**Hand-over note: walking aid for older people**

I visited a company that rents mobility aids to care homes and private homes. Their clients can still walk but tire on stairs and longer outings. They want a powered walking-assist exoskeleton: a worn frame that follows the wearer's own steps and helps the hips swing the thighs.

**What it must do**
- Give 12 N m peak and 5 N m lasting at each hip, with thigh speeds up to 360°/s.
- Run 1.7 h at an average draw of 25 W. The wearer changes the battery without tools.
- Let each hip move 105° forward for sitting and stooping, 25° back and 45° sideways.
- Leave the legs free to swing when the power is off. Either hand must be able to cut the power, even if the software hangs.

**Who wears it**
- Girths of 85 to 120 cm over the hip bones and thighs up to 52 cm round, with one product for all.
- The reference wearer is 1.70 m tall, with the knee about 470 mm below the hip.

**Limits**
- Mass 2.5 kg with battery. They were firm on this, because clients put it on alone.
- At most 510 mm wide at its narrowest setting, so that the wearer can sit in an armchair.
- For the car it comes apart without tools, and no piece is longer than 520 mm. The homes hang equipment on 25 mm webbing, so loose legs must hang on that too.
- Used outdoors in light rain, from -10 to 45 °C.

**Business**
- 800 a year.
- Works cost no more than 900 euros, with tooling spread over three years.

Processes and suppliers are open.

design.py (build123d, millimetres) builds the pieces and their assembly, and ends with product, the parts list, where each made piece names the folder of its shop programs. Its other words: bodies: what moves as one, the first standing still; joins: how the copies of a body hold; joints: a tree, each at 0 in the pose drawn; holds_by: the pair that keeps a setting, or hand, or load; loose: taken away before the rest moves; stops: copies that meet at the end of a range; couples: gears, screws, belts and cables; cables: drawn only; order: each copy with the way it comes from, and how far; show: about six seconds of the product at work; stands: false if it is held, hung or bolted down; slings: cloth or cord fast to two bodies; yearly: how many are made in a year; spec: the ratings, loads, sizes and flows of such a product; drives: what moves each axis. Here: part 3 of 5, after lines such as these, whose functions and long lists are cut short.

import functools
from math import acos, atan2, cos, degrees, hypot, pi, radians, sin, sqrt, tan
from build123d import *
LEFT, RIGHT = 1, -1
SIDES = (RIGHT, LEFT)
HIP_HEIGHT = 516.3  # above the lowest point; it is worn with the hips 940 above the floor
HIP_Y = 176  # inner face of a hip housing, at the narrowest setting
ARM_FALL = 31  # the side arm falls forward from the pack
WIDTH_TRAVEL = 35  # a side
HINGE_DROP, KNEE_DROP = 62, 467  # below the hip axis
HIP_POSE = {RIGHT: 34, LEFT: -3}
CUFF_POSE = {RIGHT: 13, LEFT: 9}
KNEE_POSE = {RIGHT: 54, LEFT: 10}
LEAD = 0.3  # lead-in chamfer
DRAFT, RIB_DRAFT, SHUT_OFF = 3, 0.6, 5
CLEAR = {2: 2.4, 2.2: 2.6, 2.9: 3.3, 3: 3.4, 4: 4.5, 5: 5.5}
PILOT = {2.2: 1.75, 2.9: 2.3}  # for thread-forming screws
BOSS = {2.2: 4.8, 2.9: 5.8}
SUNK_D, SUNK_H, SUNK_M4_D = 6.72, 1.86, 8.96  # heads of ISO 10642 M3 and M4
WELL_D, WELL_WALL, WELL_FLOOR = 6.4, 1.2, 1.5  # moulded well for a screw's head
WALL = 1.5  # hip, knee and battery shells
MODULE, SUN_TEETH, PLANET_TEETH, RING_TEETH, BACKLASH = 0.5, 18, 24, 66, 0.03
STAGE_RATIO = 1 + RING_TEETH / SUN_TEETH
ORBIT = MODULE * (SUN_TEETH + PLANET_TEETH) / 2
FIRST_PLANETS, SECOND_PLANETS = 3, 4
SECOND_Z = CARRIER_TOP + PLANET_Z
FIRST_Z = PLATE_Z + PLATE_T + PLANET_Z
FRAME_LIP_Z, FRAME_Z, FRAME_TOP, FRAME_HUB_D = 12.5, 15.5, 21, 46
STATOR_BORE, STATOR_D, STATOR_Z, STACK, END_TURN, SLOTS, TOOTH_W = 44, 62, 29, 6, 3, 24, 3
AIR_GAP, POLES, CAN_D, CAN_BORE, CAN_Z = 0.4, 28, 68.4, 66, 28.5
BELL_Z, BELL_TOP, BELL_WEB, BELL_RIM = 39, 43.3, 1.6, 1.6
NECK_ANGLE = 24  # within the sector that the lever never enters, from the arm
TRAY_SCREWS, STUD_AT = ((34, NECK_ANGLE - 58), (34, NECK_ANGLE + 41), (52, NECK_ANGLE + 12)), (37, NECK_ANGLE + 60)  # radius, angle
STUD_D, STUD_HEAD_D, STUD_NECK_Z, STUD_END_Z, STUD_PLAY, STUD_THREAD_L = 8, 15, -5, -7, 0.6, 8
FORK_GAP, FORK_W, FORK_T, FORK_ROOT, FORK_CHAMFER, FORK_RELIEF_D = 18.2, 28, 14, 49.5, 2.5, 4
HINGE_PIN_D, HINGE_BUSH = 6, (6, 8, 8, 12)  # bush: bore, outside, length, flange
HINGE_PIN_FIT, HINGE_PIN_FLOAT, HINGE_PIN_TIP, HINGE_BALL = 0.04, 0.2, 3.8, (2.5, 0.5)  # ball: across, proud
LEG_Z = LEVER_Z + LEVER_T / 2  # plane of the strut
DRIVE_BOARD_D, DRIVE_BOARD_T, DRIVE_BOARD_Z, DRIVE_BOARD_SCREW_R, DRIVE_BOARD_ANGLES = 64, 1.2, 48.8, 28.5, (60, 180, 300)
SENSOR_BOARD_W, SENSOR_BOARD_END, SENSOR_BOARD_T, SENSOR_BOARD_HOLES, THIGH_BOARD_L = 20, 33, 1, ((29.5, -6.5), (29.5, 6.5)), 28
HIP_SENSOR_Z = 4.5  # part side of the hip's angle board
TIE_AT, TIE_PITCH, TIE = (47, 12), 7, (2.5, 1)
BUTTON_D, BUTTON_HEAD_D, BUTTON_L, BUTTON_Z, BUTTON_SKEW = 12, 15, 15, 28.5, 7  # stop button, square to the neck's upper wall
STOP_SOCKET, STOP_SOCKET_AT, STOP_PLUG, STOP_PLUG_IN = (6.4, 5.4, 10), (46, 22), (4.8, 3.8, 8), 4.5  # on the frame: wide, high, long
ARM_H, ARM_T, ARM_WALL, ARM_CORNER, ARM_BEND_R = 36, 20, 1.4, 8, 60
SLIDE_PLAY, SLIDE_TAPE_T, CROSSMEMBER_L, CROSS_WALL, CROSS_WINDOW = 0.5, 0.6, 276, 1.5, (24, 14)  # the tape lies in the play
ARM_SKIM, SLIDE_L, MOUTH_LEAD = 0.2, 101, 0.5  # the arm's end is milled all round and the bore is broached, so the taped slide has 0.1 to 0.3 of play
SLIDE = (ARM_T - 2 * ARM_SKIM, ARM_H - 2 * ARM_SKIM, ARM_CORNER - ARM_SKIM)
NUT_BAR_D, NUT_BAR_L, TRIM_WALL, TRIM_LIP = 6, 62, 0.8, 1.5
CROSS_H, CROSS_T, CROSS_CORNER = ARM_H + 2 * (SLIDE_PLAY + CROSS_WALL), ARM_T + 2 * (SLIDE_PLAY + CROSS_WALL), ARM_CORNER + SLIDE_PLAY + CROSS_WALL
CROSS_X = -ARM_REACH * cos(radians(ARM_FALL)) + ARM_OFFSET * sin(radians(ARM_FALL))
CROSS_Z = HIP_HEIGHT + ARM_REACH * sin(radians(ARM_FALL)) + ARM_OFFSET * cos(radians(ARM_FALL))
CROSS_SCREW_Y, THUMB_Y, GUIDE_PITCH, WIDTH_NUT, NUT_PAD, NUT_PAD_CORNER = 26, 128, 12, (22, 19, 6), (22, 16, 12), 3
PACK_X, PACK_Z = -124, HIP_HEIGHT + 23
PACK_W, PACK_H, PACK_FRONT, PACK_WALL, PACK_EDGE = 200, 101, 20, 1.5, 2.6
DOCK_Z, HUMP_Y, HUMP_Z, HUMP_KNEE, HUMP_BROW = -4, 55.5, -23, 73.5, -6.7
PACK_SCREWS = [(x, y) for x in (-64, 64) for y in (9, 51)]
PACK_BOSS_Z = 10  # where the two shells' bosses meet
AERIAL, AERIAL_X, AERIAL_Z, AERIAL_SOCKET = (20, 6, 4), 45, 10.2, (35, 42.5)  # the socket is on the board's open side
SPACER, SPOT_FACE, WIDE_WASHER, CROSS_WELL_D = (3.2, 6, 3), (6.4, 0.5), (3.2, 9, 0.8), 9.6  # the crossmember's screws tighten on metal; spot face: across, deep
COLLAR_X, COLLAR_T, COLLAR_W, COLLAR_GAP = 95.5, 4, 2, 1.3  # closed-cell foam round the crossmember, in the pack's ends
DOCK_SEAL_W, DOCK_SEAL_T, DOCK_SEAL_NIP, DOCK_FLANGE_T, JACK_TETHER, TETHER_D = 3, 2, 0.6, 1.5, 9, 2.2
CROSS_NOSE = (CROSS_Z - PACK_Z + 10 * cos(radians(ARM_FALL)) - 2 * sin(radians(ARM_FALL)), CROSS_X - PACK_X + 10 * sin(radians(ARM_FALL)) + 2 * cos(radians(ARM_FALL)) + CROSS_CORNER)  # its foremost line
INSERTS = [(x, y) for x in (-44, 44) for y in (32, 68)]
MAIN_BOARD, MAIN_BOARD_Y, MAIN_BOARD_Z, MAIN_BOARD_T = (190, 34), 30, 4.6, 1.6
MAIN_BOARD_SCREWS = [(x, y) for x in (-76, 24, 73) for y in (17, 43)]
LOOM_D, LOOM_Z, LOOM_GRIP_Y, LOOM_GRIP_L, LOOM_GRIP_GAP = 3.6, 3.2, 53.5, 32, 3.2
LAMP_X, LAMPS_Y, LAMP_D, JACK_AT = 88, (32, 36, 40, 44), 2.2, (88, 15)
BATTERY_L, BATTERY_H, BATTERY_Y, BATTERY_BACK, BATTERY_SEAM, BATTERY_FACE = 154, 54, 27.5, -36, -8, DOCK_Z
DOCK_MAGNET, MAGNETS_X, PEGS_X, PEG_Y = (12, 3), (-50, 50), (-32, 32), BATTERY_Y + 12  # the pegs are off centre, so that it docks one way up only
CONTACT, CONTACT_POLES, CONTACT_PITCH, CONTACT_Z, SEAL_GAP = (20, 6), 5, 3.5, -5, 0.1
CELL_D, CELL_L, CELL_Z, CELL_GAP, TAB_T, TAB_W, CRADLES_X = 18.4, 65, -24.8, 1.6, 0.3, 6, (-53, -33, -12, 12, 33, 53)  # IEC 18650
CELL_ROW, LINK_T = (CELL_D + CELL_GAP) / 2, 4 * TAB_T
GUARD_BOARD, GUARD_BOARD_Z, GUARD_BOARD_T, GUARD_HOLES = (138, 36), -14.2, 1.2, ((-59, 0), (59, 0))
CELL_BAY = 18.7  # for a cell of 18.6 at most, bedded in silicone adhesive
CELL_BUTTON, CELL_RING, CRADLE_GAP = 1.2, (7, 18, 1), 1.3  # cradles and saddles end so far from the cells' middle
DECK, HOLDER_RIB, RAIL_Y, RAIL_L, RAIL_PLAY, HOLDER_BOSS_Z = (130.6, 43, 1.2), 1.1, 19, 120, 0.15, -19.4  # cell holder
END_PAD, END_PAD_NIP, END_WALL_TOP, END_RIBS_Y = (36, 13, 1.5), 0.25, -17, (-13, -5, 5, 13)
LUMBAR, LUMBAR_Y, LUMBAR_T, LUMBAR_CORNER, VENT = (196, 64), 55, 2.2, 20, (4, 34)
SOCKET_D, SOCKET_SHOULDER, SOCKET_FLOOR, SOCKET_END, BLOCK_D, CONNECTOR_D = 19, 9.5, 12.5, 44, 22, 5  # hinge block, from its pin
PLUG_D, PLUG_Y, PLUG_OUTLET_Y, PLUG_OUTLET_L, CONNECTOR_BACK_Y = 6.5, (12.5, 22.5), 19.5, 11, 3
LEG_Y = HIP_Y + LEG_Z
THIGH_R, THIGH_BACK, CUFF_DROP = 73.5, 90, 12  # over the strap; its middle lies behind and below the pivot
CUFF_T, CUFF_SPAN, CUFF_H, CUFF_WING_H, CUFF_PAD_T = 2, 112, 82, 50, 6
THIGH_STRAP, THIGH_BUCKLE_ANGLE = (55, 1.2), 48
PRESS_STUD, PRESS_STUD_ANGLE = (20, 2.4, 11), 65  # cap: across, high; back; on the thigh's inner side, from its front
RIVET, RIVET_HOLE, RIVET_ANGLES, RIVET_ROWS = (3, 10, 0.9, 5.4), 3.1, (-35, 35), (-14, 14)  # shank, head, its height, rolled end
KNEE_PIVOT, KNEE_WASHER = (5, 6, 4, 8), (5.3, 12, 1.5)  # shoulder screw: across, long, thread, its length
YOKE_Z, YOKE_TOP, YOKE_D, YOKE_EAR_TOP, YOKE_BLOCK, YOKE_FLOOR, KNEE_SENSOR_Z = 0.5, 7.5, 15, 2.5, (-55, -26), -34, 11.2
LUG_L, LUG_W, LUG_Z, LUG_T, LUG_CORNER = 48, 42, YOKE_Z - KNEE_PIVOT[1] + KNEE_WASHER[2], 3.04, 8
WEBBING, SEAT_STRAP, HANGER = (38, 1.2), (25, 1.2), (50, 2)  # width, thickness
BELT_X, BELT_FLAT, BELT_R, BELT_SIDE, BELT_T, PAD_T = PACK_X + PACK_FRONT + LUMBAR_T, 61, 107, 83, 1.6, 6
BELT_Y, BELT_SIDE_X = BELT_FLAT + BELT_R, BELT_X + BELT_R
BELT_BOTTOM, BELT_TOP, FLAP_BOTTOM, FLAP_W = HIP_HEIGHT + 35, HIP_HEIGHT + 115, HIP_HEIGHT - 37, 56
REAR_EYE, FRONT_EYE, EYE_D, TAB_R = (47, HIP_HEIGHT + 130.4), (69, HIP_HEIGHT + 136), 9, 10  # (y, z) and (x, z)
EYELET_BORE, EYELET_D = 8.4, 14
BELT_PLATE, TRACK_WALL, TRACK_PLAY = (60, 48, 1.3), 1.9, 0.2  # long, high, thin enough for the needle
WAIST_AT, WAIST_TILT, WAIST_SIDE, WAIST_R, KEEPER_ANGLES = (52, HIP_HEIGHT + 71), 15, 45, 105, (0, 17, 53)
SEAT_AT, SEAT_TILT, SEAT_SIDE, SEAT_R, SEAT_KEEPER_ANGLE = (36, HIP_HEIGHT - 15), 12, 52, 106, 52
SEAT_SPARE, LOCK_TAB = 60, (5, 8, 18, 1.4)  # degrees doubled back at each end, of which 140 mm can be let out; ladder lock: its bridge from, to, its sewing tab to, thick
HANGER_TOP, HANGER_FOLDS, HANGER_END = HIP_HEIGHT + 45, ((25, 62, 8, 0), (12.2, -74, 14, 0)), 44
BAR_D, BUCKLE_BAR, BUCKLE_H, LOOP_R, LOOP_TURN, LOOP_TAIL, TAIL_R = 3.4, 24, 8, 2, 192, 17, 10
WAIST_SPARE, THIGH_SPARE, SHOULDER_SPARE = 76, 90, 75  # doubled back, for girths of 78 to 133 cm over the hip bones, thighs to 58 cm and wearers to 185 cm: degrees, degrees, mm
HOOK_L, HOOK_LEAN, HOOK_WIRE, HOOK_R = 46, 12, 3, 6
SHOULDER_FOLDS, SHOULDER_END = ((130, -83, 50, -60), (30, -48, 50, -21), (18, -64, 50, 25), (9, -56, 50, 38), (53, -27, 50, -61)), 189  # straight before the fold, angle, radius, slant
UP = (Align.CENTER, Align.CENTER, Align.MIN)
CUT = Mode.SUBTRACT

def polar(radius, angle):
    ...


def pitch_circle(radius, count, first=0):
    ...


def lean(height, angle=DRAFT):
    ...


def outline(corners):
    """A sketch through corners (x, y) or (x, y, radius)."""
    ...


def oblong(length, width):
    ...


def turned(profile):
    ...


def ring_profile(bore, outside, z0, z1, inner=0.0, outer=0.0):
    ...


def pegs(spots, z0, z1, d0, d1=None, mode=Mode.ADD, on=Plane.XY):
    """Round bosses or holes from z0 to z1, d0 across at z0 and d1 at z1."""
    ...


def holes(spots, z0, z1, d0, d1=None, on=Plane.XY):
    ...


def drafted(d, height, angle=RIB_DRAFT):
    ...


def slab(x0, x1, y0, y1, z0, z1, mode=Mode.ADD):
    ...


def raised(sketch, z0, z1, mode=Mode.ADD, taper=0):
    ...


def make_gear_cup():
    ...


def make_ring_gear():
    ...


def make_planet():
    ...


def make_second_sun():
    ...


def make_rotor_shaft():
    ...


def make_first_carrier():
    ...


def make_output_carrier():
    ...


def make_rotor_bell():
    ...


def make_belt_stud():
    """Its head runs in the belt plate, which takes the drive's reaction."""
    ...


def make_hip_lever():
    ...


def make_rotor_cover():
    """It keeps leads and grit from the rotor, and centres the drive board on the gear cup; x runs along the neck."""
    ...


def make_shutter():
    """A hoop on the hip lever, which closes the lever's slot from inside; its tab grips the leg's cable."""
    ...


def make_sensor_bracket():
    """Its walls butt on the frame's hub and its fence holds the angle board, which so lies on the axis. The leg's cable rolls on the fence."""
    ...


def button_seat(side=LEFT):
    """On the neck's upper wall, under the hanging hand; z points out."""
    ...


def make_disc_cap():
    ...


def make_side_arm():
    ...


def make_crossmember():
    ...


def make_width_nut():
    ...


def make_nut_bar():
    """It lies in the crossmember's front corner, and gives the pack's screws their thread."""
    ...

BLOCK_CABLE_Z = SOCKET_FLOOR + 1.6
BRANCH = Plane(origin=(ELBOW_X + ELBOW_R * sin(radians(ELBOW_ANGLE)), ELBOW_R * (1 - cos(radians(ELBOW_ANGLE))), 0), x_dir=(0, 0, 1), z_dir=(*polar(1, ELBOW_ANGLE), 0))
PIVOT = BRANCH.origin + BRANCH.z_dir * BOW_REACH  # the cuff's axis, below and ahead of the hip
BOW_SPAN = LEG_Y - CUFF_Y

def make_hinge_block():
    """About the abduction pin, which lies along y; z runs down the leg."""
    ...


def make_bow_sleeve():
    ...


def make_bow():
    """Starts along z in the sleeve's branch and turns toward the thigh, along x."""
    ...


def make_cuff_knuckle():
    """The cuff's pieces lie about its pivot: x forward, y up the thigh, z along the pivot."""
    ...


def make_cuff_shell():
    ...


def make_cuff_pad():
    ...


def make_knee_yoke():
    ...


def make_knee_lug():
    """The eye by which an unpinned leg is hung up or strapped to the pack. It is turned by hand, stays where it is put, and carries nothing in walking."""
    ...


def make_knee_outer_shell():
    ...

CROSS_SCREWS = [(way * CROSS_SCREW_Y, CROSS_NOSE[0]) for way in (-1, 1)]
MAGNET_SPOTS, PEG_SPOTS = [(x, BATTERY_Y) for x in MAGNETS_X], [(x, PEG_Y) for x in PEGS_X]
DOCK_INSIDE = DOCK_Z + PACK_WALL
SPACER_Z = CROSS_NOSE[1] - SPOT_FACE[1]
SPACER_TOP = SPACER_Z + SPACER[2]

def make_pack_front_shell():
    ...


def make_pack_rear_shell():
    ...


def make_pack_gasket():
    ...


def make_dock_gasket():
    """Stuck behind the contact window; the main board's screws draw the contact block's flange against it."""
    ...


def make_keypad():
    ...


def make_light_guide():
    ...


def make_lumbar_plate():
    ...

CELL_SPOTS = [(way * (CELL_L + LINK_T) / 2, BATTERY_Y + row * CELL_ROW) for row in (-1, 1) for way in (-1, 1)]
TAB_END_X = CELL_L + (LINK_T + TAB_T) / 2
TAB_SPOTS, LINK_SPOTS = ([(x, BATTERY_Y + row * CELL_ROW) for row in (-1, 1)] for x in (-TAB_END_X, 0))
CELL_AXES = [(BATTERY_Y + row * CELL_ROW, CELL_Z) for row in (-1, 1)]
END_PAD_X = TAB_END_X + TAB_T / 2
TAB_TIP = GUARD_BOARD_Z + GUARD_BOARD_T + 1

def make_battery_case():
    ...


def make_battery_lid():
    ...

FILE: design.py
def make_cell_holder():
    """Its deck lies between the cells and the board, and its keel between the rows. The lid holds it down by its rails, and its saddles hold the cells in the case's cradles."""
    length, width, thick = DECK
    under, screws = GUARD_BOARD_Z - thick, [(x, BATTERY_Y + y) for x, y in GUARD_HOLES]
    with BuildPart() as holder:
        raised(Pos(0, BATTERY_Y) * oblong(length, width), under, GUARD_BOARD_Z)
        raised(Pos(0, BATTERY_Y) * oblong(length, WELL_WALL), under, CELL_Z - CRADLE_GAP + LEAD, taper=RIB_DRAFT)
        for x in CRADLES_X:
            raised(Pos(x, BATTERY_Y) * oblong(WELL_WALL, width), under, CELL_Z + CRADLE_GAP, taper=RIB_DRAFT)
        holes(CELL_AXES, -length, length, CELL_BAY, on=Plane.YZ)
        for y, wide in ((0, 2 * CELL_ROW - TAB_W - 2), *[(way * (width / 2 + CELL_ROW + TAB_W / 2 + 1) / 2, width / 2 - CELL_ROW - TAB_W / 2 - 1) for way in (-1, 1)]):  # between the cells of a row, beside the links
            raised(Pos(0, BATTERY_Y + y) * oblong(HOLDER_RIB, wide), under, CELL_Z + CRADLE_GAP, taper=RIB_DRAFT)
        for way in (-1, 1):
            raised(Pos(0, BATTERY_Y + way * RAIL_Y) * oblong(RAIL_L, WELL_WALL), GUARD_BOARD_Z, BATTERY_FACE - WALL - RAIL_PLAY, taper=RIB_DRAFT)
            raised(Pos(0, BATTERY_Y + way * CELL_ROW) * oblong(LINK_T + 1, TAB_W + 1), under, GUARD_BOARD_Z, CUT)
        pegs(screws, under, HOLDER_BOSS_Z, BOSS[2.2], drafted(BOSS[2.2], HOLDER_BOSS_Z - under))
        holes(screws, GUARD_BOARD_Z, HOLDER_BOSS_Z + 0.9, PILOT[2.2], drafted(PILOT[2.2], HOLDER_BOSS_Z - GUARD_BOARD_Z))
    return holder.part


def make_cell_pad():
    with BuildPart() as pad:
        with BuildSketch():
            RectangleRounded(*END_PAD[:2], NUT_PAD_CORNER)
        extrude(amount=END_PAD[2])
    return pad.part


def cell_tab_outline():
    return outline([(-TAB_W / 2, -TAB_W / 2, 1), (TAB_W / 2, -TAB_W / 2, 1), (TAB_W / 2, TAB_TIP - CELL_Z, 1), (-TAB_W / 2, TAB_TIP - CELL_Z, 1)])


def cell_bridge_outline():
    half = [(CELL_ROW + TAB_W / 2, -TAB_W / 2, 1), (CELL_ROW + TAB_W / 2, TAB_W / 2, 1), (TAB_W / 2, TAB_W / 2, 1), (TAB_W / 2, TAB_TIP - CELL_Z, 1)]
    return outline(half + [(-x, y, r) for x, y, r in half[::-1]])


def make_cell_tab():
    with BuildPart() as tab:
        extrude(cell_tab_outline(), TAB_T)
    return tab.part


def make_cell_link():
    """It is welded flat to two cells that lie side by side, and then folded; the fold is soldered in the board."""
    fold = TAB_TIP - CELL_Z - LINK_T / 2
    with BuildPart() as link:
        with BuildSketch(Plane.YZ):
            with Locations((0, LINK_T / 2)):
                SlotCenterToCenter(2 * fold, LINK_T)
                SlotCenterToCenter(2 * fold, LINK_T - 2 * TAB_T, mode=CUT)
            with Locations((-TAB_W / 2, 0)):
                Rectangle(CELL_D, CELL_D, align=(Align.MAX, Align.CENTER), mode=CUT)
        extrude(amount=TAB_W / 2, both=True)
    return link.part


def make_cell_bridge():
    with BuildPart() as bridge:
        extrude(cell_bridge_outline(), TAB_T)
    return bridge.part


# ---- Boards: the underside on z = 0 and the parts above
TAB_SLOT, LINK_SLOT = (0.5, TAB_W + 0.4), (LINK_T + 0.3, TAB_W + 1)
GUARD_SLOTS = [((x, y - BATTERY_Y), size) for spots, size in ((TAB_SPOTS, TAB_SLOT), (LINK_SPOTS, LINK_SLOT), ([(TAB_END_X, BATTERY_Y)], TAB_SLOT)) for x, y in spots]
MAIN_BOARD_HOLES = [(x, MAIN_BOARD_Y - y) for x, y in MAIN_BOARD_SCREWS]
DRIVE_BOARD_HOLES = [polar(DRIVE_BOARD_SCREW_R, angle) for angle in DRIVE_BOARD_ANGLES]


def main_board_outline():
    x, y = MAIN_BOARD[0] / 2, MAIN_BOARD[1] / 2
    notch_x, notch_y = JACK_AT[0] - 9, MAIN_BOARD_Y - JACK_AT[1] - 9  # round the charging socket
    return outline([(-x, -y, 2), (x, -y, 2), (x, notch_y, 2), (notch_x, notch_y, 2), (notch_x, y, 2), (-x, y, 2)])


def angle_board_outline():
    x, y = SENSOR_BOARD_END, SENSOR_BOARD_W / 2
    with BuildSketch() as plan:
        Circle(y)
        add(outline([(0, -y), (x, -y, 3), (x, y, 3), (0, y)]))
    return plan.sketch


def thigh_board_outline():
    x0, x1, y = SENSOR_BOARD_END - THIGH_BOARD_L, SENSOR_BOARD_END, SENSOR_BOARD_W / 2
    return outline([(x0, -y, 3), (x1, -y, 3), (x1, y, 3), (x0, y, 3)])


def make_main_board():
    with BuildPart() as board:
        extrude(main_board_outline(), MAIN_BOARD_T)
        holes(MAIN_BOARD_HOLES, 0, MAIN_BOARD_T, 2.7)
    return board.part


def make_drive_board():
    with BuildPart() as board:
        Cylinder(DRIVE_BOARD_D / 2, DRIVE_BOARD_T, align=UP)
        holes(DRIVE_BOARD_HOLES, 0, DRIVE_BOARD_T, 2.7)
    return board.part


def make_angle_board():
    with BuildPart() as board:
        extrude(angle_board_outline(), SENSOR_BOARD_T)
        holes(SENSOR_BOARD_HOLES, 0, SENSOR_BOARD_T, 2.2)
    return board.part


def make_thigh_board():
    with BuildPart() as board:
        extrude(thigh_board_outline(), SENSOR_BOARD_T)
        holes(SENSOR_BOARD_HOLES, 0, SENSOR_BOARD_T, 2.2)
    return board.part


def make_protection_board():
    with BuildPart() as board:
        with BuildSketch():
            RectangleRounded(*GUARD_BOARD, 3)
            for spot, (width, length) in GUARD_SLOTS:
                with Locations(spot):
                    SlotOverall(length, width, rotation=90, mode=CUT)
        extrude(amount=GUARD_BOARD_T)
        holes(GUARD_HOLES, 0, GUARD_BOARD_T, 2.7)
    return board.part


# ---- Belt and straps
STUD_SPOT = polar(STUD_AT[0], 180 - ARM_FALL - STUD_AT[1])  # ahead of the hip axis and above it
TRACK_H = HIP_Y + STUD_NECK_Z + TRACK_PLAY - BELT_Y


def belt_panels(inset):
    """The flat back and one flat side, of the belt (inset 0) or of its pad: x along the belt, y up."""
    top, bottom, end = BELT_TOP - inset, BELT_BOTTOM + inset, BELT_SIDE - inset
    x, z, clear = STUD_SPOT[0] - BELT_SIDE_X, STUD_SPOT[1] + HIP_HEIGHT, STUD_HEAD_D / 2 + 1.2
    notch = [(x - clear + 1, bottom, 2), (x - clear / 2, z + clear, 4), (x + clear, z + clear, 7), (x + clear, z - clear, 7), (2 + inset, z - clear, 3)]  # the stud goes in through it
    flap = [(0, bottom), *notch, (2 + inset, FLAP_BOTTOM + inset, 8), (FLAP_W - inset, FLAP_BOTTOM + inset, 12), (FLAP_W - inset, bottom, 8), (end, bottom, 18)]
    (y, z), eye_x = REAR_EYE, FRONT_EYE[0] - BELT_SIDE_X
    tab = [(BELT_FLAT, top)] + ([] if inset else [(y + TAB_R, top, 2), (y + TAB_R, z + TAB_R, 9), (y - TAB_R, z + TAB_R, 9), (y - TAB_R, top, 6)])
    with BuildSketch() as back:
        add(outline([(-BELT_FLAT, bottom), (BELT_FLAT, bottom), *tab, *[(-x, *rest) for x, *rest in tab[::-1]]]))
        with Locations((-y, z), (y, z), *[(across, PACK_Z + up) for across, up in INSERTS]):  # eyes for the hooks, and the driver's way to the lumbar screws
            Circle(EYE_D / 2, mode=CUT)
    if inset:
        return back.sketch, outline(flap + [(end, top, 12), (0, top)])
    with BuildSketch() as side:
        add(outline(flap + [(end, top + 8, 20), (eye_x + TAB_R - 2, FRONT_EYE[1] + TAB_R, 10), (eye_x - TAB_R + 2, FRONT_EYE[1] + TAB_R, 10), (eye_x - 32, top, 20), (0, top)]))
        with Locations((eye_x, FRONT_EYE[1])):
            Circle(EYE_D / 2, mode=CUT)
    return back.sketch, side.sketch


def belt_layer(depth, thick, inset):
    """A layer that lies depth inside the belt's outer face."""
    back, side = belt_panels(inset)
    with BuildPart() as layer:
        extrude(Plane.XZ.offset(depth - BELT_Y) * Pos(BELT_SIDE_X, 0) * side, thick, dir=(0, -1, 0))
        with BuildSketch(Plane.YZ.offset(BELT_SIDE_X)):
            with Locations((BELT_Y - depth - thick / 2, (BELT_TOP + BELT_BOTTOM) / 2)):
                Rectangle(thick, BELT_TOP - BELT_BOTTOM - 2 * inset)
        revolve(axis=Axis((BELT_SIDE_X, BELT_FLAT, 0), (0, 0, 1)), revolution_arc=90)
        mirror(about=Plane.XZ)
        extrude(Plane.YZ.offset(BELT_X + depth) * back, thick, dir=(1, 0, 0))
    return layer.part


BELT_LAYER, PAD_LAYER = (0, BELT_T, 0), (BELT_T, PAD_T, 3)


def make_belt():
    return belt_layer(*BELT_LAYER)


def make_belt_pad():
    return belt_layer(*PAD_LAYER)


def belt_track(more=0.0):
    """The room in which the stud's head moves along the belt as the frame is set wider."""
    with BuildPart() as track:
        with BuildSketch():
            SlotCenterToCenter(WIDTH_TRAVEL, STUD_HEAD_D + 2 * (STUD_PLAY + more))
        extrude(amount=TRACK_H + more, taper=DRAFT)
    return track.part


def make_belt_plate():
    """Sewn all round on the belt's outside, it spreads the drive's reaction into the cloth."""
    with BuildPart() as plate:
        with BuildSketch():
            RectangleRounded(*BELT_PLATE[:2], 10)
        extrude(amount=BELT_PLATE[2])
        add(belt_track(TRACK_WALL))
        fillet(plate.edges().group_by(Axis.Z)[-1], 1.5)
        add(belt_track(), mode=CUT)
        with BuildSketch(Plane.XY.offset(TRACK_H)):
            SlotCenterToCenter(WIDTH_TRAVEL, STUD_D + STUD_PLAY)
        extrude(amount=TRACK_WALL, mode=CUT)
    return plate.part


def folded(fold, thick, part=1.0):
    """How a strap's frame moves through part of a fold (straight, angle, inner radius, slant); x runs along the strap and z across its thickness."""
    straight, angle, radius, slant = fold
    axis = (radius + thick / 2) * (1 if angle > 0 else -1)
    drift = -part * axis * radians(angle) * tan(radians(slant))
    return Pos(straight, 0, 0) * Rot(0, 0, slant) * Pos(0, drift, axis) * Rot(0, -part * angle, 0) * Pos(0, 0, -axis) * Rot(0, 0, -slant)


def along(folds, thick):
    frame = Location()
    for fold in folds:
        frame = frame * folded(fold, thick)
    return frame


def strap(size, folds, end):
    """Webbing that starts at the origin along x, and goes on for end after its folds."""
    width, thick = size
    frame, skew = Location(), 0
    with BuildPart() as webbing:
        for fold in (*folds, (end, 0, 0, 0)):
            straight, angle, radius, slant = fold
            next_skew = width / 2 * tan(radians(slant))
            run = outline([(skew, -width / 2), (straight + next_skew, -width / 2), (straight - next_skew, width / 2), (-skew, width / 2)])
            extrude(frame * Pos(0, 0, -thick / 2) * run, thick)
            if angle:
                section = Rot(0, 0, slant) * (Plane.YZ * Face.make_rect(width / cos(radians(slant)), thick))
                if slant:
                    loft([frame * folded(fold, thick, k / 6) * section for k in range(7)])
                else:
                    way = 1 if angle > 0 else -1
                    axis = Axis((straight, 0, way * (radius + thick / 2)), (0, -way, 0)).located(frame)
                    revolve(frame * Pos(straight, 0, 0) * section, axis, abs(angle))
                frame, skew = frame * folded(fold, thick), next_skew
    return webbing.part


def loop(straight, way):
    """The turn round the bar of a buckle or hook."""
    return straight, way * LOOP_TURN, LOOP_R, 0


def bar(thick, way):
    """Where that bar lies at the start of the turn."""
    return Pos(0, 0, way * (LOOP_R + thick / 2))

def lap(straight, way):
    """The fold that lays the spare end flat on its strap."""
    return straight, way * (180 - LOOP_TURN), TAIL_R, 0


LAP = along((loop(0, 1), lap(LOOP_TAIL, 1)), WEBBING[1]).position  # where the spare end then lies, from the start of the turn
WAIST_FRONT = BELT_Y - BELT_T - WEBBING[1] - WAIST_R - BUCKLE_BAR
WAIST_FOLDS = ((WAIST_SIDE, -90, WAIST_R, 0), loop(WAIST_FRONT, 1), lap(LOOP_TAIL, 1), (WAIST_FRONT + LAP.X, WAIST_SPARE, WAIST_R + LAP.Z, 0))
SEAT_FOLDS = ((SEAT_SIDE, -90, SEAT_R, 0), (2 * (BELT_Y - SEAT_R), -90, SEAT_R, 0))
SEAT_START = ((2, SEAT_SPARE, SEAT_R + LAP.Z, 0), lap(SEAT_SIDE + LAP.X, 1), loop(LOOP_TAIL, 1))
SEAT_END = (loop(SEAT_SIDE, 1), lap(LOOP_TAIL, 1), (SEAT_SIDE + LAP.X, SEAT_SPARE, SEAT_R + LAP.Z, 0))
THIGH_MID = THIGH_R - THIGH_STRAP[1] / 2
THIGH_BAR = (THIGH_MID + 4, BUCKLE_BAR)  # from the thigh's axis, across and along the buckle
THIGH_TANGENT = sqrt(hypot(*THIGH_BAR) ** 2 - (THIGH_MID + LOOP_R + THIGH_STRAP[1] / 2) ** 2)
THIGH_OPEN = degrees(atan2(THIGH_BAR[1], THIGH_BAR[0]) + acos((THIGH_MID + LOOP_R + THIGH_STRAP[1] / 2) / hypot(*THIGH_BAR)))
THIGH_FOLDS = (loop(LOOP_TAIL, 1), (THIGH_TANGENT, 2 * THIGH_OPEN - 360, THIGH_R - THIGH_STRAP[1], 0), loop(THIGH_TANGENT, 1),
               lap(LOOP_TAIL, 1), (THIGH_TANGENT + LAP.X, THIGH_SPARE, THIGH_R - THIGH_STRAP[1] + LAP.Z, 0))
THIGH_HOLES = [((180 - THIGH_BUCKLE_ANGLE - THIGH_OPEN + angle) / -THIGH_FOLDS[1][1], row)  # part of the way round the thigh, and row
               for angle, row in [(PRESS_STUD_ANGLE, 0), *[(angle, row) for angle in RIVET_ANGLES for row in RIVET_ROWS]]]


def shoulder_folds(side):
    return (lap(SHOULDER_SPARE, -1), loop(LOOP_TAIL, -1), *[(straight, angle, radius, -side * slant) for straight, angle, radius, slant in SHOULDER_FOLDS], loop(SHOULDER_END, -1))


STRAPS = {"waist": (WEBBING, WAIST_FOLDS, 2), "seat": (SEAT_STRAP, SEAT_START + SEAT_FOLDS + SEAT_END, 2), "hanger": (HANGER, HANGER_FOLDS, HANGER_END), "thigh": (THIGH_STRAP, THIGH_FOLDS, 2),
          "left shoulder": (WEBBING, shoulder_folds(LEFT), LOOP_TAIL), "right shoulder": (WEBBING, shoulder_folds(RIGHT), LOOP_TAIL)}


def make_waist_strap():
    return strap(*STRAPS["waist"])


def make_seat_strap():
    return strap(*STRAPS["seat"])


def make_hanger_strap():
    return strap(*STRAPS["hanger"])


def make_thigh_strap():
    thick = THIGH_STRAP[1]
    with BuildPart() as webbing:
        add(strap(*STRAPS["thigh"]))
        for part, row in THIGH_HOLES:
            holes([(0, row)], -thick, thick, RIVET_HOLE, on=Plane(folded(THIGH_FOLDS[0], thick) * folded(THIGH_FOLDS[1], thick, part)))
    return webbing.part


def make_left_shoulder_strap():
    return strap(*STRAPS["left shoulder"])


def make_right_shoulder_strap():
    return strap(*STRAPS["right shoulder"])


# ---- Bought parts
HEADS = {"ISO4762": {4: (7, 4, 3)}, "ISO7380": {3: (5.7, 1.65, 2), 4: (7.6, 2.2, 2.5)}, "ISO7045": {2: (4, 1.6, 0)}, "TAPPING": {2.2: (4.2, 1.83, 0), 2.9: (5.5, 2.41, 0)}, "ISO10642": {3: (SUNK_D, 0, 2), 4: (SUNK_M4_D, 0, 2.5)}, "ISO4026": {4: (4, 0, 2)}}  # across, high, key


@functools.cache
def make_screw(standard, d, length):
    across, high, key = HEADS[standard][d]
    head = {"ISO4762": [(d / 2, 0), (across / 2, 0), (across / 2, high, 0.35)], "ISO10642": [(d / 2, (d - across) / 2), (across / 2, 0)], "ISO4026": [(d / 2, 0)],
            "ISO7380": [(d / 2, 0), (across / 2, 0), (across / 2, 0.15 * high), (0.42 * across, 0.55 * high), (0.26 * across, high)]}
    pan = [(d / 2, 0), (across / 2, 0), (across / 2, 0.55 * high), (0.32 * across, high)]
    tip = [(0.1 * d, -length), (d / 2, 0.8 * d - length)] if standard == "TAPPING" else [(d / 2, -length, 0.12 * d)]
    with BuildPart() as screw:
        add(turned([(0, -length), *tip, *head.get(standard, pan), (0, high)]))
        with BuildSketch(Plane.XY.offset(high)):
            if key:
                RegularPolygon(key / 2, 6, major_radius=False)
            else:
                Rectangle(0.55 * across, 0.14 * across)
                Rectangle(0.14 * across, 0.55 * across)
        extrude(amount=-0.4 * d, mode=CUT)
    return screw.part


@functools.cache
def make_dowel(d, length):
    return turned(ring_profile(0, d, 0, length, outer=d / 10))


@functools.cache
def make_ring(bore, outside, length):
    return turned(ring_profile(bore, outside, 0, length))


@functools.cache
def make_race(size, outer):
    """One ring of a bearing (bore, outside, width)."""
    bore, outside, width = size
    inner_lip, outer_lip = bore + 0.32 * (outside - bore), bore + 0.32 * (outside - bore) + 0.06
    return turned(ring_profile(outer_lip, outside, 0, width, outer=0.2) if outer else ring_profile(bore, inner_lip, 0, width, inner=0.2))


@functools.cache
def make_flanged_bush(bore, outside, length, flange):
    return turned([(bore / 2 + 0.025, 1), (flange / 2, 1), (flange / 2, 0), (outside / 2, 0), (outside / 2, 1 - length, 0.4), (bore / 2 + 0.025, 1 - length)])


@functools.cache
def make_magnet(d, high):
    return turned(ring_profile(0, d, 0, high, outer=0.15))


def make_insert():
    return turned(ring_profile(3, 4, -4, 0))


def make_cell():
    return turned([(0, 0), (CELL_D / 2, 0, 0.4), (CELL_D / 2, CELL_L - CELL_BUTTON, 0.4), (3.3, CELL_L - CELL_BUTTON), (3.3, CELL_L), (0, CELL_L)])


def make_charging_socket():
    return turned([(0, -13), (3.25, -13), (3.25, -8), (4, -8), (4, 0), (5, 0), (5, 2), (2.8, 2), (2.8, -7), (1, -7), (1, 0), (0, 0)])


def make_socket_cap():
    """Shut, with its tether's stud in the shell."""
    with BuildPart() as cap:
        add(turned([(0, 2), (1.2, 2), (1.2, -2), (2.8, -2, 0.4), (2.8, 2), (5.5, 2), (5.5, 3.2, 0.4), (0, 3.2)]))
        slab(-1.5, 1.5, 0, JACK_TETHER, 2, 3)
        with Locations((0, JACK_TETHER)):
            add(turned([(0, -4), (0.7, -4), (1.7, -PACK_WALL), (TETHER_D / 2, -PACK_WALL), (TETHER_D / 2, 0), (2, 0), (2, 3), (0, 3)]))
    return cap.part


def make_panel_nut(d, across):
    with BuildPart() as nut:
        with BuildSketch():
            RegularPolygon(across / 2, 6, major_radius=False)
            Circle(d / 2, mode=CUT)
        extrude(amount=2)
    return nut.part


def make_star_knob():
    """DIN 6336, 25 across, with a stud M5 x 10."""
    with BuildPart() as knob:
        add(turned([(0, -10), (2.5, -10, 0.5), (2.5, 0), (6, 0), (6, 8), (12.5, 8, 0.8), (12.5, 13), (7, 15.2), (0, 16)]))
        holes(pitch_circle(14, 7), 8, 16, 7.5)
    return knob.part


def make_slide_tape():
    """Wrapped round a side arm's end, and open along the slot."""
    with BuildPart() as tape:
        with BuildSketch():
            RectangleRounded(*SLIDE)
            offset(amount=SLIDE_TAPE_T)
            RectangleRounded(*SLIDE, mode=CUT)
            Rectangle(ARM_T, CLEAR[5] + 1, align=(Align.MAX, Align.CENTER), mode=CUT)
        extrude(amount=SLIDE_L)
    return tape.part


def make_hinge_pin():
    """A detent pin, from under its knob along z."""
    r, grip, (ball, proud) = (HINGE_PIN_D - HINGE_PIN_FIT) / 2, FORK_W + HINGE_PIN_FLOAT, HINGE_BALL
    with BuildPart() as pin:
        add(turned([(0, -8), (6, -8, 0.6), (6, -6), (2.5, -5), (2.5, -1.2), (4.5, -1.2), (4.5, 0), (r, 0), (r, grip + HINGE_PIN_TIP, 0.8), (0, grip + HINGE_PIN_TIP)]))
        with Locations((0, r + proud - ball / 2, grip + 1)):
            Sphere(ball / 2)
    return pin.part


def make_shoulder_screw():
    d, length, thread, shank = KNEE_PIVOT
    with BuildPart() as screw:
        add(turned([(0, -shank), (thread / 2, -shank, 0.4), (thread / 2, -2), (1.5, -2), (1.5, 0), (d / 2, 0), (d / 2, length), (4.5, length), (4.5, length + 4, 0.4), (0, length + 4)]))
        with BuildSketch(Plane.XY.offset(length + 4)):
            RegularPolygon(1.25, 6, major_radius=False)
        extrude(amount=-2, mode=CUT)
    return screw.part


def make_stop_button():
    r, head = BUTTON_D / 2, BUTTON_HEAD_D / 2
    return turned([(0, -BUTTON_L), (3.5, -BUTTON_L), (3.5, -9), (r, -9, 0.4), (r, 0), (head, 0), (head, 1.5, 0.7), (r - 0.5, 1.5), (r - 0.5, 3.5, 0.8), (0, 3.5)])


def make_stop_plug():
    """It and its socket lie along z, from the socket's back; its cut corner is the key."""
    with BuildPart() as plug:
        with BuildSketch(Plane.XY.offset(STOP_SOCKET[2] - STOP_PLUG_IN)) as section:
            Rectangle(*STOP_PLUG[:2])
            chamfer(section.vertices().sort_by_distance((*STOP_PLUG[:2], 0))[0], 1)
        extrude(amount=STOP_PLUG[2])
    return plug.part


def make_stop_socket():
    with BuildPart() as socket:
        Box(*STOP_SOCKET, align=UP)
        add(make_stop_plug(), mode=CUT)
    return socket.part


def make_cable_tie():
    """Drawn shut round the loom and through the hip frame."""
    (width, thick), high = TIE, FRAME_TOP - FRAME_Z + LOOM_D
    with BuildPart() as tie:
        with BuildSketch(Plane.YZ):
            with Locations((0, high / 2)):
                RectangleRounded(TIE_PITCH + thick, high + 2 * thick, 2)
                RectangleRounded(TIE_PITCH - thick, high, 1, mode=CUT)
        extrude(amount=width / 2, both=True)
        slab(-2.2, 2.2, -2.2, 2.2, high, high + 3.6)
    return tie.part


@functools.cache
def make_block(length, width, high):
    with BuildPart() as block:
        Box(length, width, high, align=UP)
    return block.part


def make_hole_plug():
    return turned([(0, 0.8), (3.6, 0.8), (4.25, 0.1), (2.95, 0.1), (2.95, -ARM_WALL - 0.3), (3.3, -ARM_WALL - 0.3), (2.7, -3.5), (2, -3.5), (2, 0), (0, 0)])


def make_leg_socket():
    """It and its plug lie along z, from the strut's axis."""
    r, face, (shoulder, _) = CONNECTOR_D / 2, BLOCK_D / 2, PLUG_Y
    return turned([(0, CONNECTOR_BACK_Y), (r, CONNECTOR_BACK_Y, 0.3), (r, face), (r + 1, face), (r + 1, shoulder), (r, shoulder), (r, shoulder + 4), (0, shoulder + 4)])


def make_leg_plug():
    with BuildPart() as plug:
        add(turned(ring_profile(0, PLUG_D, *PLUG_Y, outer=0.5)))
        pegs([(0, PLUG_OUTLET_Y)], 0, -PLUG_OUTLET_L, 5, 3.4, on=Plane.XZ)
        holes([(0, 0)], PLUG_Y[0], PLUG_Y[0] + 4.5, CONNECTOR_D)
    return plug.part


def make_edge_trim():
    face, length, width = -CROSS_T / 2, *CROSS_WINDOW
    with BuildPart() as trim:
        for x, thick, more in ((face - TRIM_WALL, TRIM_WALL, TRIM_LIP), (face, CROSS_WALL, 0), (face + CROSS_WALL, TRIM_WALL, TRIM_LIP)):
            with BuildSketch(Plane.YZ.offset(x)):
                SlotOverall(length + 2 * more, width + 2 * more, rotation=90)
                SlotOverall(length - 2 * TRIM_WALL, width - 2 * TRIM_WALL, rotation=90, mode=CUT)
            extrude(amount=thick)
    return trim.part


def make_rivet():
    """As set, with its head on the strap."""
    (d, head, high, rolled), grip = RIVET, THIGH_STRAP[1] + CUFF_T + 0.05
    return turned([(0, -high), (0.3 * head, -0.8 * high), (head / 2, -0.25 * high), (head / 2, 0), (d / 2, 0), (d / 2, grip), (rolled / 2, grip), (rolled / 2, grip + 0.7, 0.3), (0.35 * d, grip + 0.7), (0.35 * d, grip - 0.6), (0, grip - 0.6)])


def make_press_stud():
    """As set, from the strap's outer face."""
    (cap, high, back), r, thick = PRESS_STUD, RIVET_HOLE / 2, THIGH_STRAP[1]
    return turned([(0, -thick - 0.8), (back / 2, -thick - 0.8, 0.4), (back / 2, -thick - 0.2), (r, -thick), (r, 0), (cap / 2, 0), (cap / 2, high, 1), (0.35 * cap, high), (0.3 * cap, high / 2), (0.17 * cap, high / 2), (0.1 * cap, high), (0, high)])


def stator_teeth(play):
    with BuildSketch() as teeth:
        with PolarLocations((STATOR_BORE + STATOR_D) / 4, SLOTS):
            Rectangle((STATOR_D - STATOR_BORE) / 2 - 1, TOOTH_W + play)
    return teeth.sketch


def make_motor_stator():
    with BuildPart() as stator:
        with BuildSketch(Plane.XY.offset(STATOR_Z)):
            Circle(STATOR_D / 2)
            Circle(STATOR_D / 2 - 0.8, mode=CUT)
            with PolarLocations(STATOR_D / 2, SLOTS, 180 / SLOTS):
                Rectangle(3, 1.6, mode=CUT)
            add(stator_teeth(0))
            Circle(STATOR_BORE / 2 + 2)
            Circle(STATOR_BORE / 2, mode=CUT)
        extrude(amount=STACK)
    return stator.part


def make_motor_windings():
    with BuildPart() as windings:
        add(turned(ring_profile(STATOR_BORE + 4.1, STATOR_D - 1.7, STATOR_Z - END_TURN, STATOR_Z + STACK + END_TURN, 1.5, 1.5)))
        raised(stator_teeth(0.05), STATOR_Z, STATOR_Z + STACK, CUT)
    return windings.part


def make_motor_rotor():
    with BuildPart() as rotor:
        with BuildSketch(Plane.XY.offset(CAN_Z)):
            Circle(CAN_BORE / 2 + 0.1)
            Circle(STATOR_D / 2 + AIR_GAP, mode=CUT)
            with PolarLocations(STATOR_D / 2, POLES):
                Rectangle(5, 1.2, mode=CUT)
        extrude(amount=STACK + 1)
        add(turned(ring_profile(CAN_BORE, CAN_D, CAN_Z, BELL_TOP)))
    return rotor.part


def make_contact(high, pins):
    """A row of spring pins, or of the pads that they press on."""
    with BuildPart() as block:
        Box(*CONTACT, high - pins, align=UP)
        pegs([((k - CONTACT_POLES // 2) * CONTACT_PITCH, 0) for k in range(CONTACT_POLES)], high - pins, high, 1.5 if pins > 1 else 2.6)
    return block.part


def make_dock_contacts():
    face = MAIN_BOARD_Z - DOCK_INSIDE - DOCK_SEAL_T + DOCK_SEAL_NIP
    with BuildPart() as block:
        add(make_contact(MAIN_BOARD_Z - CONTACT_Z, 2))
        raised(oblong(*[size + 2 * DOCK_SEAL_W for size in CONTACT]), face - DOCK_FLANGE_T, face)
    return block.part


def strap_eye(width, x, root):
    """A round bar at x for a strap, on two cheeks that reach back to root."""
    pegs([(x, 0)], -width / 2 - 2, width / 2 + 2, BAR_D, on=Plane.XZ)
    for way in (-1, 1):
        with BuildSketch(Plane.XZ.offset(way * (width / 2 + 2))) as cheek:
            with Locations(((x + root) / 2, 0)):
                SlotCenterToCenter(abs(x - root), 5)
        extrude(cheek.sketch, 1.2, both=True)


BUCKLE_BODY, BUCKLE_JOINT = BUCKLE_BAR - 7, 10


@functools.cache
def make_buckle_socket(width):
    with BuildPart() as socket:
        with BuildSketch():
            with Locations(((BUCKLE_JOINT - BUCKLE_BODY) / 2, 0)):
                RectangleRounded(BUCKLE_JOINT + BUCKLE_BODY, width + 7, 2)
        extrude(amount=BUCKLE_H / 2, both=True)
        chamfer(socket.edges().filter_by(Plane.XY), 1)
        slab(3 - BUCKLE_BODY, BUCKLE_JOINT, -width / 2, width / 2, 1.4 - BUCKLE_H / 2, BUCKLE_H / 2 - 1.4, CUT)
        holes([(-4, way * (width / 2 + 5)) for way in (-1, 1)], -BUCKLE_H, BUCKLE_H, 17)  # bays for the fingers
        strap_eye(width, -BUCKLE_BAR, 2 - BUCKLE_BODY)
    return socket.part


@functools.cache
def make_buckle_plug(width):
    edge = width / 2 - 0.2
    with BuildPart() as plug:
        slab(BUCKLE_JOINT + 0.1, BUCKLE_BODY, -width / 2 - 3.5, width / 2 + 3.5, -BUCKLE_H / 2, BUCKLE_H / 2)
        chamfer(plug.edges().filter_by(Plane.XY), 1)
        for way in (-1, 1):  # prongs, whose shoulders catch in the bays
            corners = [(BUCKLE_BODY - 2, edge - 3), (BUCKLE_BODY - 2, edge), (2.4, edge), (2.4, edge + 2.5), (-5, edge + 2), (-11, edge - 3), (-11, edge - 5), (-2, edge - 3)]
            raised(outline([(x, way * y) for x, y in corners]), 1.6 - BUCKLE_H / 2, BUCKLE_H / 2 - 1.6)
        strap_eye(width, BUCKLE_BAR, BUCKLE_BODY - 2)
    return plug.part


@functools.cache
def make_keeper(width, spare):
    with BuildPart() as keeper:
        with BuildSketch(Plane.YZ):
            RectangleRounded(width + 6, 5.4 + spare, 2)
            RectangleRounded(width + 0.6, WEBBING[1] - 0.1 + spare, 0.3, mode=CUT)
        extrude(amount=2.5, both=True)
    return keeper.part


def make_ladder_lock():
    """About its bar; its tab is sewn on the belt."""
    (width, thick), (near, far, end, tab_t) = SEAT_STRAP, LOCK_TAB
    foot, half = -LOOP_R - thick, width / 2 + 2
    with BuildPart() as lock:
        strap_eye(width, 0, near)
        slab(near, far, -half, half, foot, LOOP_R)
        raised(outline([(far, -half), (end, -half, 3), (end, half, 3), (far, half)]), foot, foot + tab_t)
    return lock.part


def make_eyelet():
    half = [(EYELET_BORE / 2, BELT_T / 2 + 0.4, 0.3), (EYELET_D / 2, BELT_T / 2 + 0.4, 0.25), (EYELET_D / 2, BELT_T / 2), (EYE_D / 2, BELT_T / 2)]
    return turned(half + [(r, -z, *size) for r, z, *size in half[::-1]])


def make_snap_hook():
    """From the middle of the belt's eyelet along x to its strap bar, with the gate shut."""
    neck, bow = HOOK_L - 17, (EYELET_BORE - HOOK_WIRE) / 2 - 0.15
    with BuildPart() as hook:
        with BuildLine(Plane.XZ):
            FilletPolyline((bow, -HOOK_R), (neck - 2, -HOOK_R), (neck - 2, HOOK_R), (bow, HOOK_R), close=True, radius=HOOK_R - 0.5)
        with BuildSketch(Plane.YZ.offset(neck / 2)):
            with Locations((0, HOOK_R)):
                Circle(HOOK_WIRE / 2)
        sweep()
        pegs([(0, 0)], neck - 2.5, neck + 8, 7.5, on=Plane.YZ)  # the swivel
        half = WEBBING[0] / 2 + 3.2
        raised(outline([(neck + 6, -5), (neck + 6, 5), (HOOK_L - 7, half), (HOOK_L - 4.5, half), (HOOK_L - 4.5, -half), (HOOK_L - 7, -half)]), -2, 2)
        strap_eye(WEBBING[0], HOOK_L, HOOK_L - 5)
    return hook.part


# ---- Where things lie
FLIP = Rot(180, 0, 0)
PACK = Plane(origin=(PACK_X, 0, PACK_Z), x_dir=(0, 1, 0), z_dir=(1, 0, 0)).location
ARM_WAY = (-cos(radians(ARM_FALL)), 0, sin(radians(ARM_FALL)))
CROSSMEMBER = Plane(origin=(CROSS_X, 0, CROSS_Z), x_dir=ARM_WAY, z_dir=(0, 1, 0)).location
MAIN_BOARD_AT = PACK * Pos(0, MAIN_BOARD_Y, MAIN_BOARD_Z + MAIN_BOARD_T) * FLIP
AERIAL_AT = PACK * Pos(AERIAL_X, PACK_H - PACK_WALL - lean(AERIAL_Z), AERIAL_Z) * Rot(90 + DRAFT, 0, 0)  # under the pack's roof, where it sees the sky
GUARD_TOP = GUARD_BOARD_Z + GUARD_BOARD_T
LEVER_ANGLE = {side: -90 - ARM_FALL - HIP_POSE[side] for side in SIDES}


def hip(side, spot=(0, 0), z=0.0, turn=0.0):
    """On a hip housing; spots and turns are the left one's, and are mirrored on the right."""
    return Plane(origin=(0, side * HIP_Y, HIP_HEIGHT), x_dir=ARM_WAY, z_dir=(0, side, 0)).location * Pos(spot[0], side * spot[1], z) * Rot(0, 0, side * turn)


def lever(side, spot=(0, 0), z=0.0):
    """On a hip lever: x down the leg, y backward, z outward."""
    return hip(side, turn=LEVER_ANGLE[side]) * Pos(spot[0], side * spot[1], z)


def sun_angle(carrier):
    return 180 / SUN_TEETH + carrier * STAGE_RATIO


def planets(side, carrier, count, z):
    """Each planet of a stage, turned so that it meshes with the ring."""
    orbits = [carrier + 360 * k / count for k in range(count)]
    return [hip(side, polar(ORBIT, orbit), z, orbit * (1 - RING_TEETH / PLANET_TEETH)) for orbit in orbits]


def first_planets(side, z=FIRST_Z):
    return planets(side, sun_angle(LEVER_ANGLE[side]), FIRST_PLANETS, z)


def second_planets(side, z=SECOND_Z):
    return planets(side, LEVER_ANGLE[side], SECOND_PLANETS, z)


def carrier(side):
    return hip(side, turn=sun_angle(LEVER_ANGLE[side]))


def rotor(side):
    return hip(side, turn=sun_angle(sun_angle(LEVER_ANGLE[side])))


def drive_board(side):
    return hip(side, z=DRIVE_BOARD_Z + DRIVE_BOARD_T, turn=NECK_ANGLE) * FLIP


def hip_board(side):
    return hip(side, z=HIP_SENSOR_Z - SENSOR_BOARD_T, turn=NECK_ANGLE)


def hinge(side):
    """At the abduction pin: y backward, z down the leg."""
    return lever(side) * Plane(origin=(HINGE_DROP, 0, LEG_Z), x_dir=(0, 0, -side), z_dir=(1, 0, 0)).location


def hinge_pin(side):
    """Under the pin's knob, which faces forward; z runs along the pin."""
    return hinge(side) * Rot(-90, 0, 0) * Pos(0, 0, -FORK_W / 2)


def button(side):
    return hip(side) * button_seat(side).location


def stop_socket(side):
    return hip(side, STOP_SOCKET_AT, FRAME_TOP + STOP_SOCKET[1] / 2) * Rot(-90 * side, 0, 0)


def connector(side):
    return hinge(side) * Pos(0, 0, BLOCK_CABLE_Z) * Rot(-90, 0, 0)


def sleeve(side):
    return Plane(origin=(0, side * LEG_Y, HIP_HEIGHT), x_dir=(0, 0, -1), z_dir=(0, -1, 0)).location * Rot(0, 0, HIP_POSE[side])


def bow(side):
    return sleeve(side) * BRANCH.location * Rot(0, 0, 90 - 90 * side)


def cuff(side):
    return sleeve(side) * Pos(PIVOT.X, PIVOT.Y, side * BOW_SPAN) * Rot(0, 0, 90 + CUFF_POSE[side])


def thigh(side):
    """On the thigh's axis, z toward the buckle."""
    return cuff(side) * Pos(-THIGH_BACK, -CUFF_DROP, 0) * Rot(0, -90 - side * THIGH_BUCKLE_ANGLE, 0) * Rot(0, 0, 90 + 90 * side)


def thigh_strap(side):
    return thigh(side) * Rot(0, THIGH_OPEN, 0) * Pos(-THIGH_TANGENT, 0, THIGH_MID) * folded(THIGH_FOLDS[0], THIGH_STRAP[1]).inverse()


def knee(side, spot=(0, 0), z=0.0):
    return lever(side, (KNEE_DROP + spot[0], spot[1]), LEG_Z + z)


def knee_board(side):
    return knee(side, z=KNEE_SENSOR_Z + SENSOR_BOARD_T) * Rot(0, 180, 0)


def lug(side):
    return knee(side, z=LUG_Z + LUG_T / 2) * Rot(0, 0, side * KNEE_POSE[side]) * Rot(90 - 90 * side, 0, 0)


def clamp(side):
    """Under a width screw's collar, z away from the crossmember."""
    return CROSSMEMBER * Plane(origin=(-CROSS_T / 2, 0, side * THUMB_Y), x_dir=(0, 0, side), z_dir=(-1, 0, 0)).location


def width_nut(side):
    return clamp(side) * Pos(-GUIDE_PITCH / 2, 0, -CROSS_WALL - SLIDE_PLAY - ARM_WALL) * FLIP


def on_belt(side, spot, angle, out):
    """On a side of the belt at spot (x, z), heading angle up from forward; z outward."""
    x, z = polar(1, angle)
    return Plane(origin=(spot[0], side * (BELT_Y + out), spot[1]), x_dir=(x, 0, z), z_dir=(0, side, 0)).location


def waist(side):
    return on_belt(side, WAIST_AT, -WAIST_TILT, -BELT_T - WEBBING[1] / 2)


def front_hook(side):
    return on_belt(side, FRONT_EYE, 90 - HOOK_LEAN, -BELT_T / 2)


def shoulder(side):
    return front_hook(side) * Pos(HOOK_L, 0, 0) * (along(shoulder_folds(side)[:2], WEBBING[1]) * bar(WEBBING[1], -1)).inverse()


def rear_hook(side):
    return shoulder(side) * along(shoulder_folds(side)[:-1], WEBBING[1]) * Pos(SHOULDER_END + HOOK_L, 0, 0) * bar(WEBBING[1], -1) * Rot(0, 0, 180)


def cell(x, y):
    """The cells lie in series, out along the lower row and back along the upper."""
    way = 1 if y < BATTERY_Y else -1
    return PACK * Pos(x - way * CELL_L / 2, y, CELL_Z) * Rot(0, 90 * way, 0)


def tab(x, y, thick=TAB_T):
    return PACK * Pos(x - thick / 2, y, CELL_Z) * Plane.YZ.location


ACROSS = Rot(0, 90, 0)  # turns z to x
SEAT = on_belt(LEFT, SEAT_AT, 180 + SEAT_TILT, SEAT_STRAP[1] / 2)
HANGER_AT = Plane(origin=(BELT_X - HANGER[1] / 2, 0, HANGER_TOP), x_dir=(0, 0, -1), z_dir=(-1, 0, 0)).location
WAIST_BUCKLE = waist(RIGHT) * along(WAIST_FOLDS[:1], WEBBING[1]) * Pos(WAIST_FRONT + BUCKLE_BAR, 0, 0) * bar(WEBBING[1], 1)
SEAT_KEEPERS = [SEAT * folded(SEAT_FOLDS[0], SEAT_STRAP[1], SEAT_KEEPER_ANGLE / 90), SEAT * along(SEAT_FOLDS[:1], SEAT_STRAP[1]) * folded(SEAT_FOLDS[1], SEAT_STRAP[1], 1 - SEAT_KEEPER_ANGLE / 90)]

if __name__ == "__main__":
    cup, ring, planet, sun, shaft, bell = make_gear_cup(), make_ring_gear(), make_planet(), make_second_sun(), make_rotor_shaft(), make_rotor_bell()
    first_carrier, output_carrier, hip_lever, arm, cap, block = make_first_carrier(), make_output_carrier(), make_hip_lever(), make_side_arm(), make_disc_cap(), make_hinge_block()
    stator, windings, magnets, board, angle_board = make_motor_stator(), make_motor_windings(), make_motor_rotor(), make_drive_board(), make_angle_board()
    bow_sleeve, bow_tube, knuckle, cuff_shell, cuff_pad, cuff_strap = make_bow_sleeve(), make_bow(), make_cuff_knuckle(), make_cuff_shell(), make_cuff_pad(), make_thigh_strap()
    yoke, knee_lug, knee_shell, hook, waist_strap = make_knee_yoke(), make_knee_lug(), make_knee_outer_shell(), make_snap_hook(), make_waist_strap()
    stud, pin, cover, shutter, bracket = make_belt_stud(), make_hinge_pin(), make_rotor_cover(), make_shutter(), make_sensor_bracket()
    assembly = Compound(children=[
        CROSSMEMBER * make_crossmember(),  # Crossmember-1
        CROSSMEMBER * make_edge_trim(),  # Edge trim-1
        PACK * Pos(0, CROSS_NOSE[0], CROSS_NOSE[1] - CROSS_WALL - NUT_BAR_D / 2) * make_nut_bar(),  # Nut bar-1
        PACK * Pos(0, *CROSS_NOSE) * make_screw("ISO7380", 3, 6),  # Nut bar screw, nylon patch-1
        PACK * make_pack_front_shell(),  # Pack front shell-1
        PACK * make_pack_rear_shell(),  # Pack rear shell-1
        *[PACK * Pos(x, y, PACK_BOSS_Z + WELL_FLOOR) * make_screw("TAPPING", 2.9, 9.5) for x, y in PACK_SCREWS],  # Pack screw
        *[PACK * Pos(x, y, SPACER_Z) * make_ring(*SPACER) for x, y in CROSS_SCREWS],  # Crossmember spacer
        *[PACK * Pos(x, y, SPACER_TOP) * make_ring(*WIDE_WASHER) for x, y in CROSS_SCREWS],  # Crossmember washer
        *[PACK * Pos(x, y, SPACER_TOP + WIDE_WASHER[2]) * make_screw("ISO7380", 3, 10) for x, y in CROSS_SCREWS],  # Crossmember screw, nylon patch
        *[PACK * Pos(side * (COLLAR_X + COLLAR_T / 2) - COLLAR_T / 2, 0, 0) * Plane.YZ.location * make_pack_gasket() for side in SIDES],  # Pack gasket
        PACK * Pos(0, BATTERY_Y, DOCK_INSIDE) * make_dock_gasket(),  # Dock gasket-1
        PACK * Pos(*JACK_AT, DOCK_Z) * FLIP * make_socket_cap(),  # Socket cap-1
        MAIN_BOARD_AT * make_main_board(),  # Main board-1
        *[PACK * Pos(x, y, MAIN_BOARD_Z + MAIN_BOARD_T) * make_screw("TAPPING", 2.2, 6.5) for x, y in MAIN_BOARD_SCREWS],  # Main board screw
        PACK * make_keypad(),  # Power and stop button keypad-1
        PACK * make_light_guide(),  # Light guide-1
        AERIAL_AT * make_block(*AERIAL),  # Location aerial-1
        PACK * Pos(*JACK_AT, DOCK_Z) * FLIP * make_charging_socket(),  # Charging socket-1
        PACK * Pos(*JACK_AT, DOCK_INSIDE) * make_panel_nut(8, 11),  # Socket nut-1
        PACK * Pos(0, BATTERY_Y, MAIN_BOARD_Z) * FLIP * make_dock_contacts(),  # Dock contacts-1
        *[PACK * Pos(x, y, DOCK_Z) * make_magnet(*DOCK_MAGNET) for x, y in MAGNET_SPOTS],  # Dock magnet
        PACK * make_battery_case(),  # Battery case-1
        PACK * make_battery_lid(),  # Battery lid-1
        *[cell(x, y) * make_cell() for x, y in CELL_SPOTS],  # Cell
        *[tab(x, y) * make_cell_tab() for x, y in TAB_SPOTS],  # Cell tab
        *[tab(x, y, LINK_T) * make_cell_link() for x, y in LINK_SPOTS],  # Cell link
        tab(TAB_END_X, BATTERY_Y) * make_cell_bridge(),  # Cell bridge-1
        *[cell(x, y) * Pos(0, 0, CELL_L - CELL_BUTTON) * make_ring(*CELL_RING) for x, y in CELL_SPOTS],  # Cell insulator

        *[tab(way * (END_PAD_X + END_PAD[2] / 2), BATTERY_Y, END_PAD[2]) * make_cell_pad() for way in (-1, 1)],  # Cell pad
        PACK * make_cell_holder(),  # Cell holder-1
        *[PACK * Pos(x, BATTERY_Y + y, GUARD_TOP) * make_screw("TAPPING", 2.2, 5) for x, y in GUARD_HOLES],  # Protection board screw
        PACK * Pos(0, BATTERY_Y, GUARD_BOARD_Z) * make_protection_board(),  # Protection board-1
        PACK * Pos(0, BATTERY_Y, GUARD_TOP) * make_contact(CONTACT_Z - GUARD_TOP, 0.3),  # Battery contacts-1
        *[PACK * Pos(x, y, BATTERY_FACE) * FLIP * make_magnet(*DOCK_MAGNET) for x, y in MAGNET_SPOTS],  # Battery magnet
        *[PACK * Pos(x, y, PACK_FRONT) * make_insert() for x, y in INSERTS],  # Insert
        PACK * make_lumbar_plate(),  # Lumbar plate-1
        *[PACK * Pos(x, y, PACK_FRONT + LUMBAR_T) * make_screw("ISO10642", 3, 8) for x, y in INSERTS],  # Lumbar screw, nylon patch
        make_belt(),  # Belt-1
        make_belt_pad(),  # Belt pad-1
        *[on_belt(side, (STUD_SPOT[0] + WIDTH_TRAVEL / 2, STUD_SPOT[1] + HIP_HEIGHT), 0, 0) * make_belt_plate() for side in SIDES],  # Belt plate
        *[waist(side) * waist_strap for side in SIDES],  # Waist strap
        *[waist(side) * folded(WAIST_FOLDS[0], WEBBING[1], angle / 90) * Pos(0, 0, LAP.Z / 2) * make_keeper(WEBBING[0], LAP.Z) for side in SIDES for angle in KEEPER_ANGLES],  # Waist keeper
        WAIST_BUCKLE * make_buckle_socket(WEBBING[0]),  # Waist buckle socket-1
        WAIST_BUCKLE * make_buckle_plug(WEBBING[0]),  # Waist buckle plug-1
        SEAT * along(SEAT_START, SEAT_STRAP[1]).inverse() * make_seat_strap(),  # Seat strap-1
        *[place * Pos(0, 0, LAP.Z / 2) * make_keeper(SEAT_STRAP[0], LAP.Z) for place in SEAT_KEEPERS],  # Seat keeper
        *[on_belt(side, SEAT_AT, SEAT_TILT, SEAT_STRAP[1] / 2) * bar(SEAT_STRAP[1], 1) * make_ladder_lock() for side in SIDES],  # Seat ladder lock
        HANGER_AT * make_hanger_strap(),  # Hanger strap-1
        shoulder(RIGHT) * make_right_shoulder_strap(),  # Right shoulder strap-1
        shoulder(LEFT) * make_left_shoulder_strap(),  # Left shoulder strap-1
        *[place * make_eyelet() for side in SIDES for place in (front_hook(side), Pos(BELT_X + BELT_T / 2, side * REAR_EYE[0], REAR_EYE[1]) * ACROSS)],  # Eyelet
        *[place(side) * hook for side in SIDES for place in (front_hook, rear_hook)],  # Snap hook
        *[clamp(side) * make_star_knob() for side in SIDES],  # Width screw
        *[width_nut(side) * make_width_nut() for side in SIDES],  # Width nut
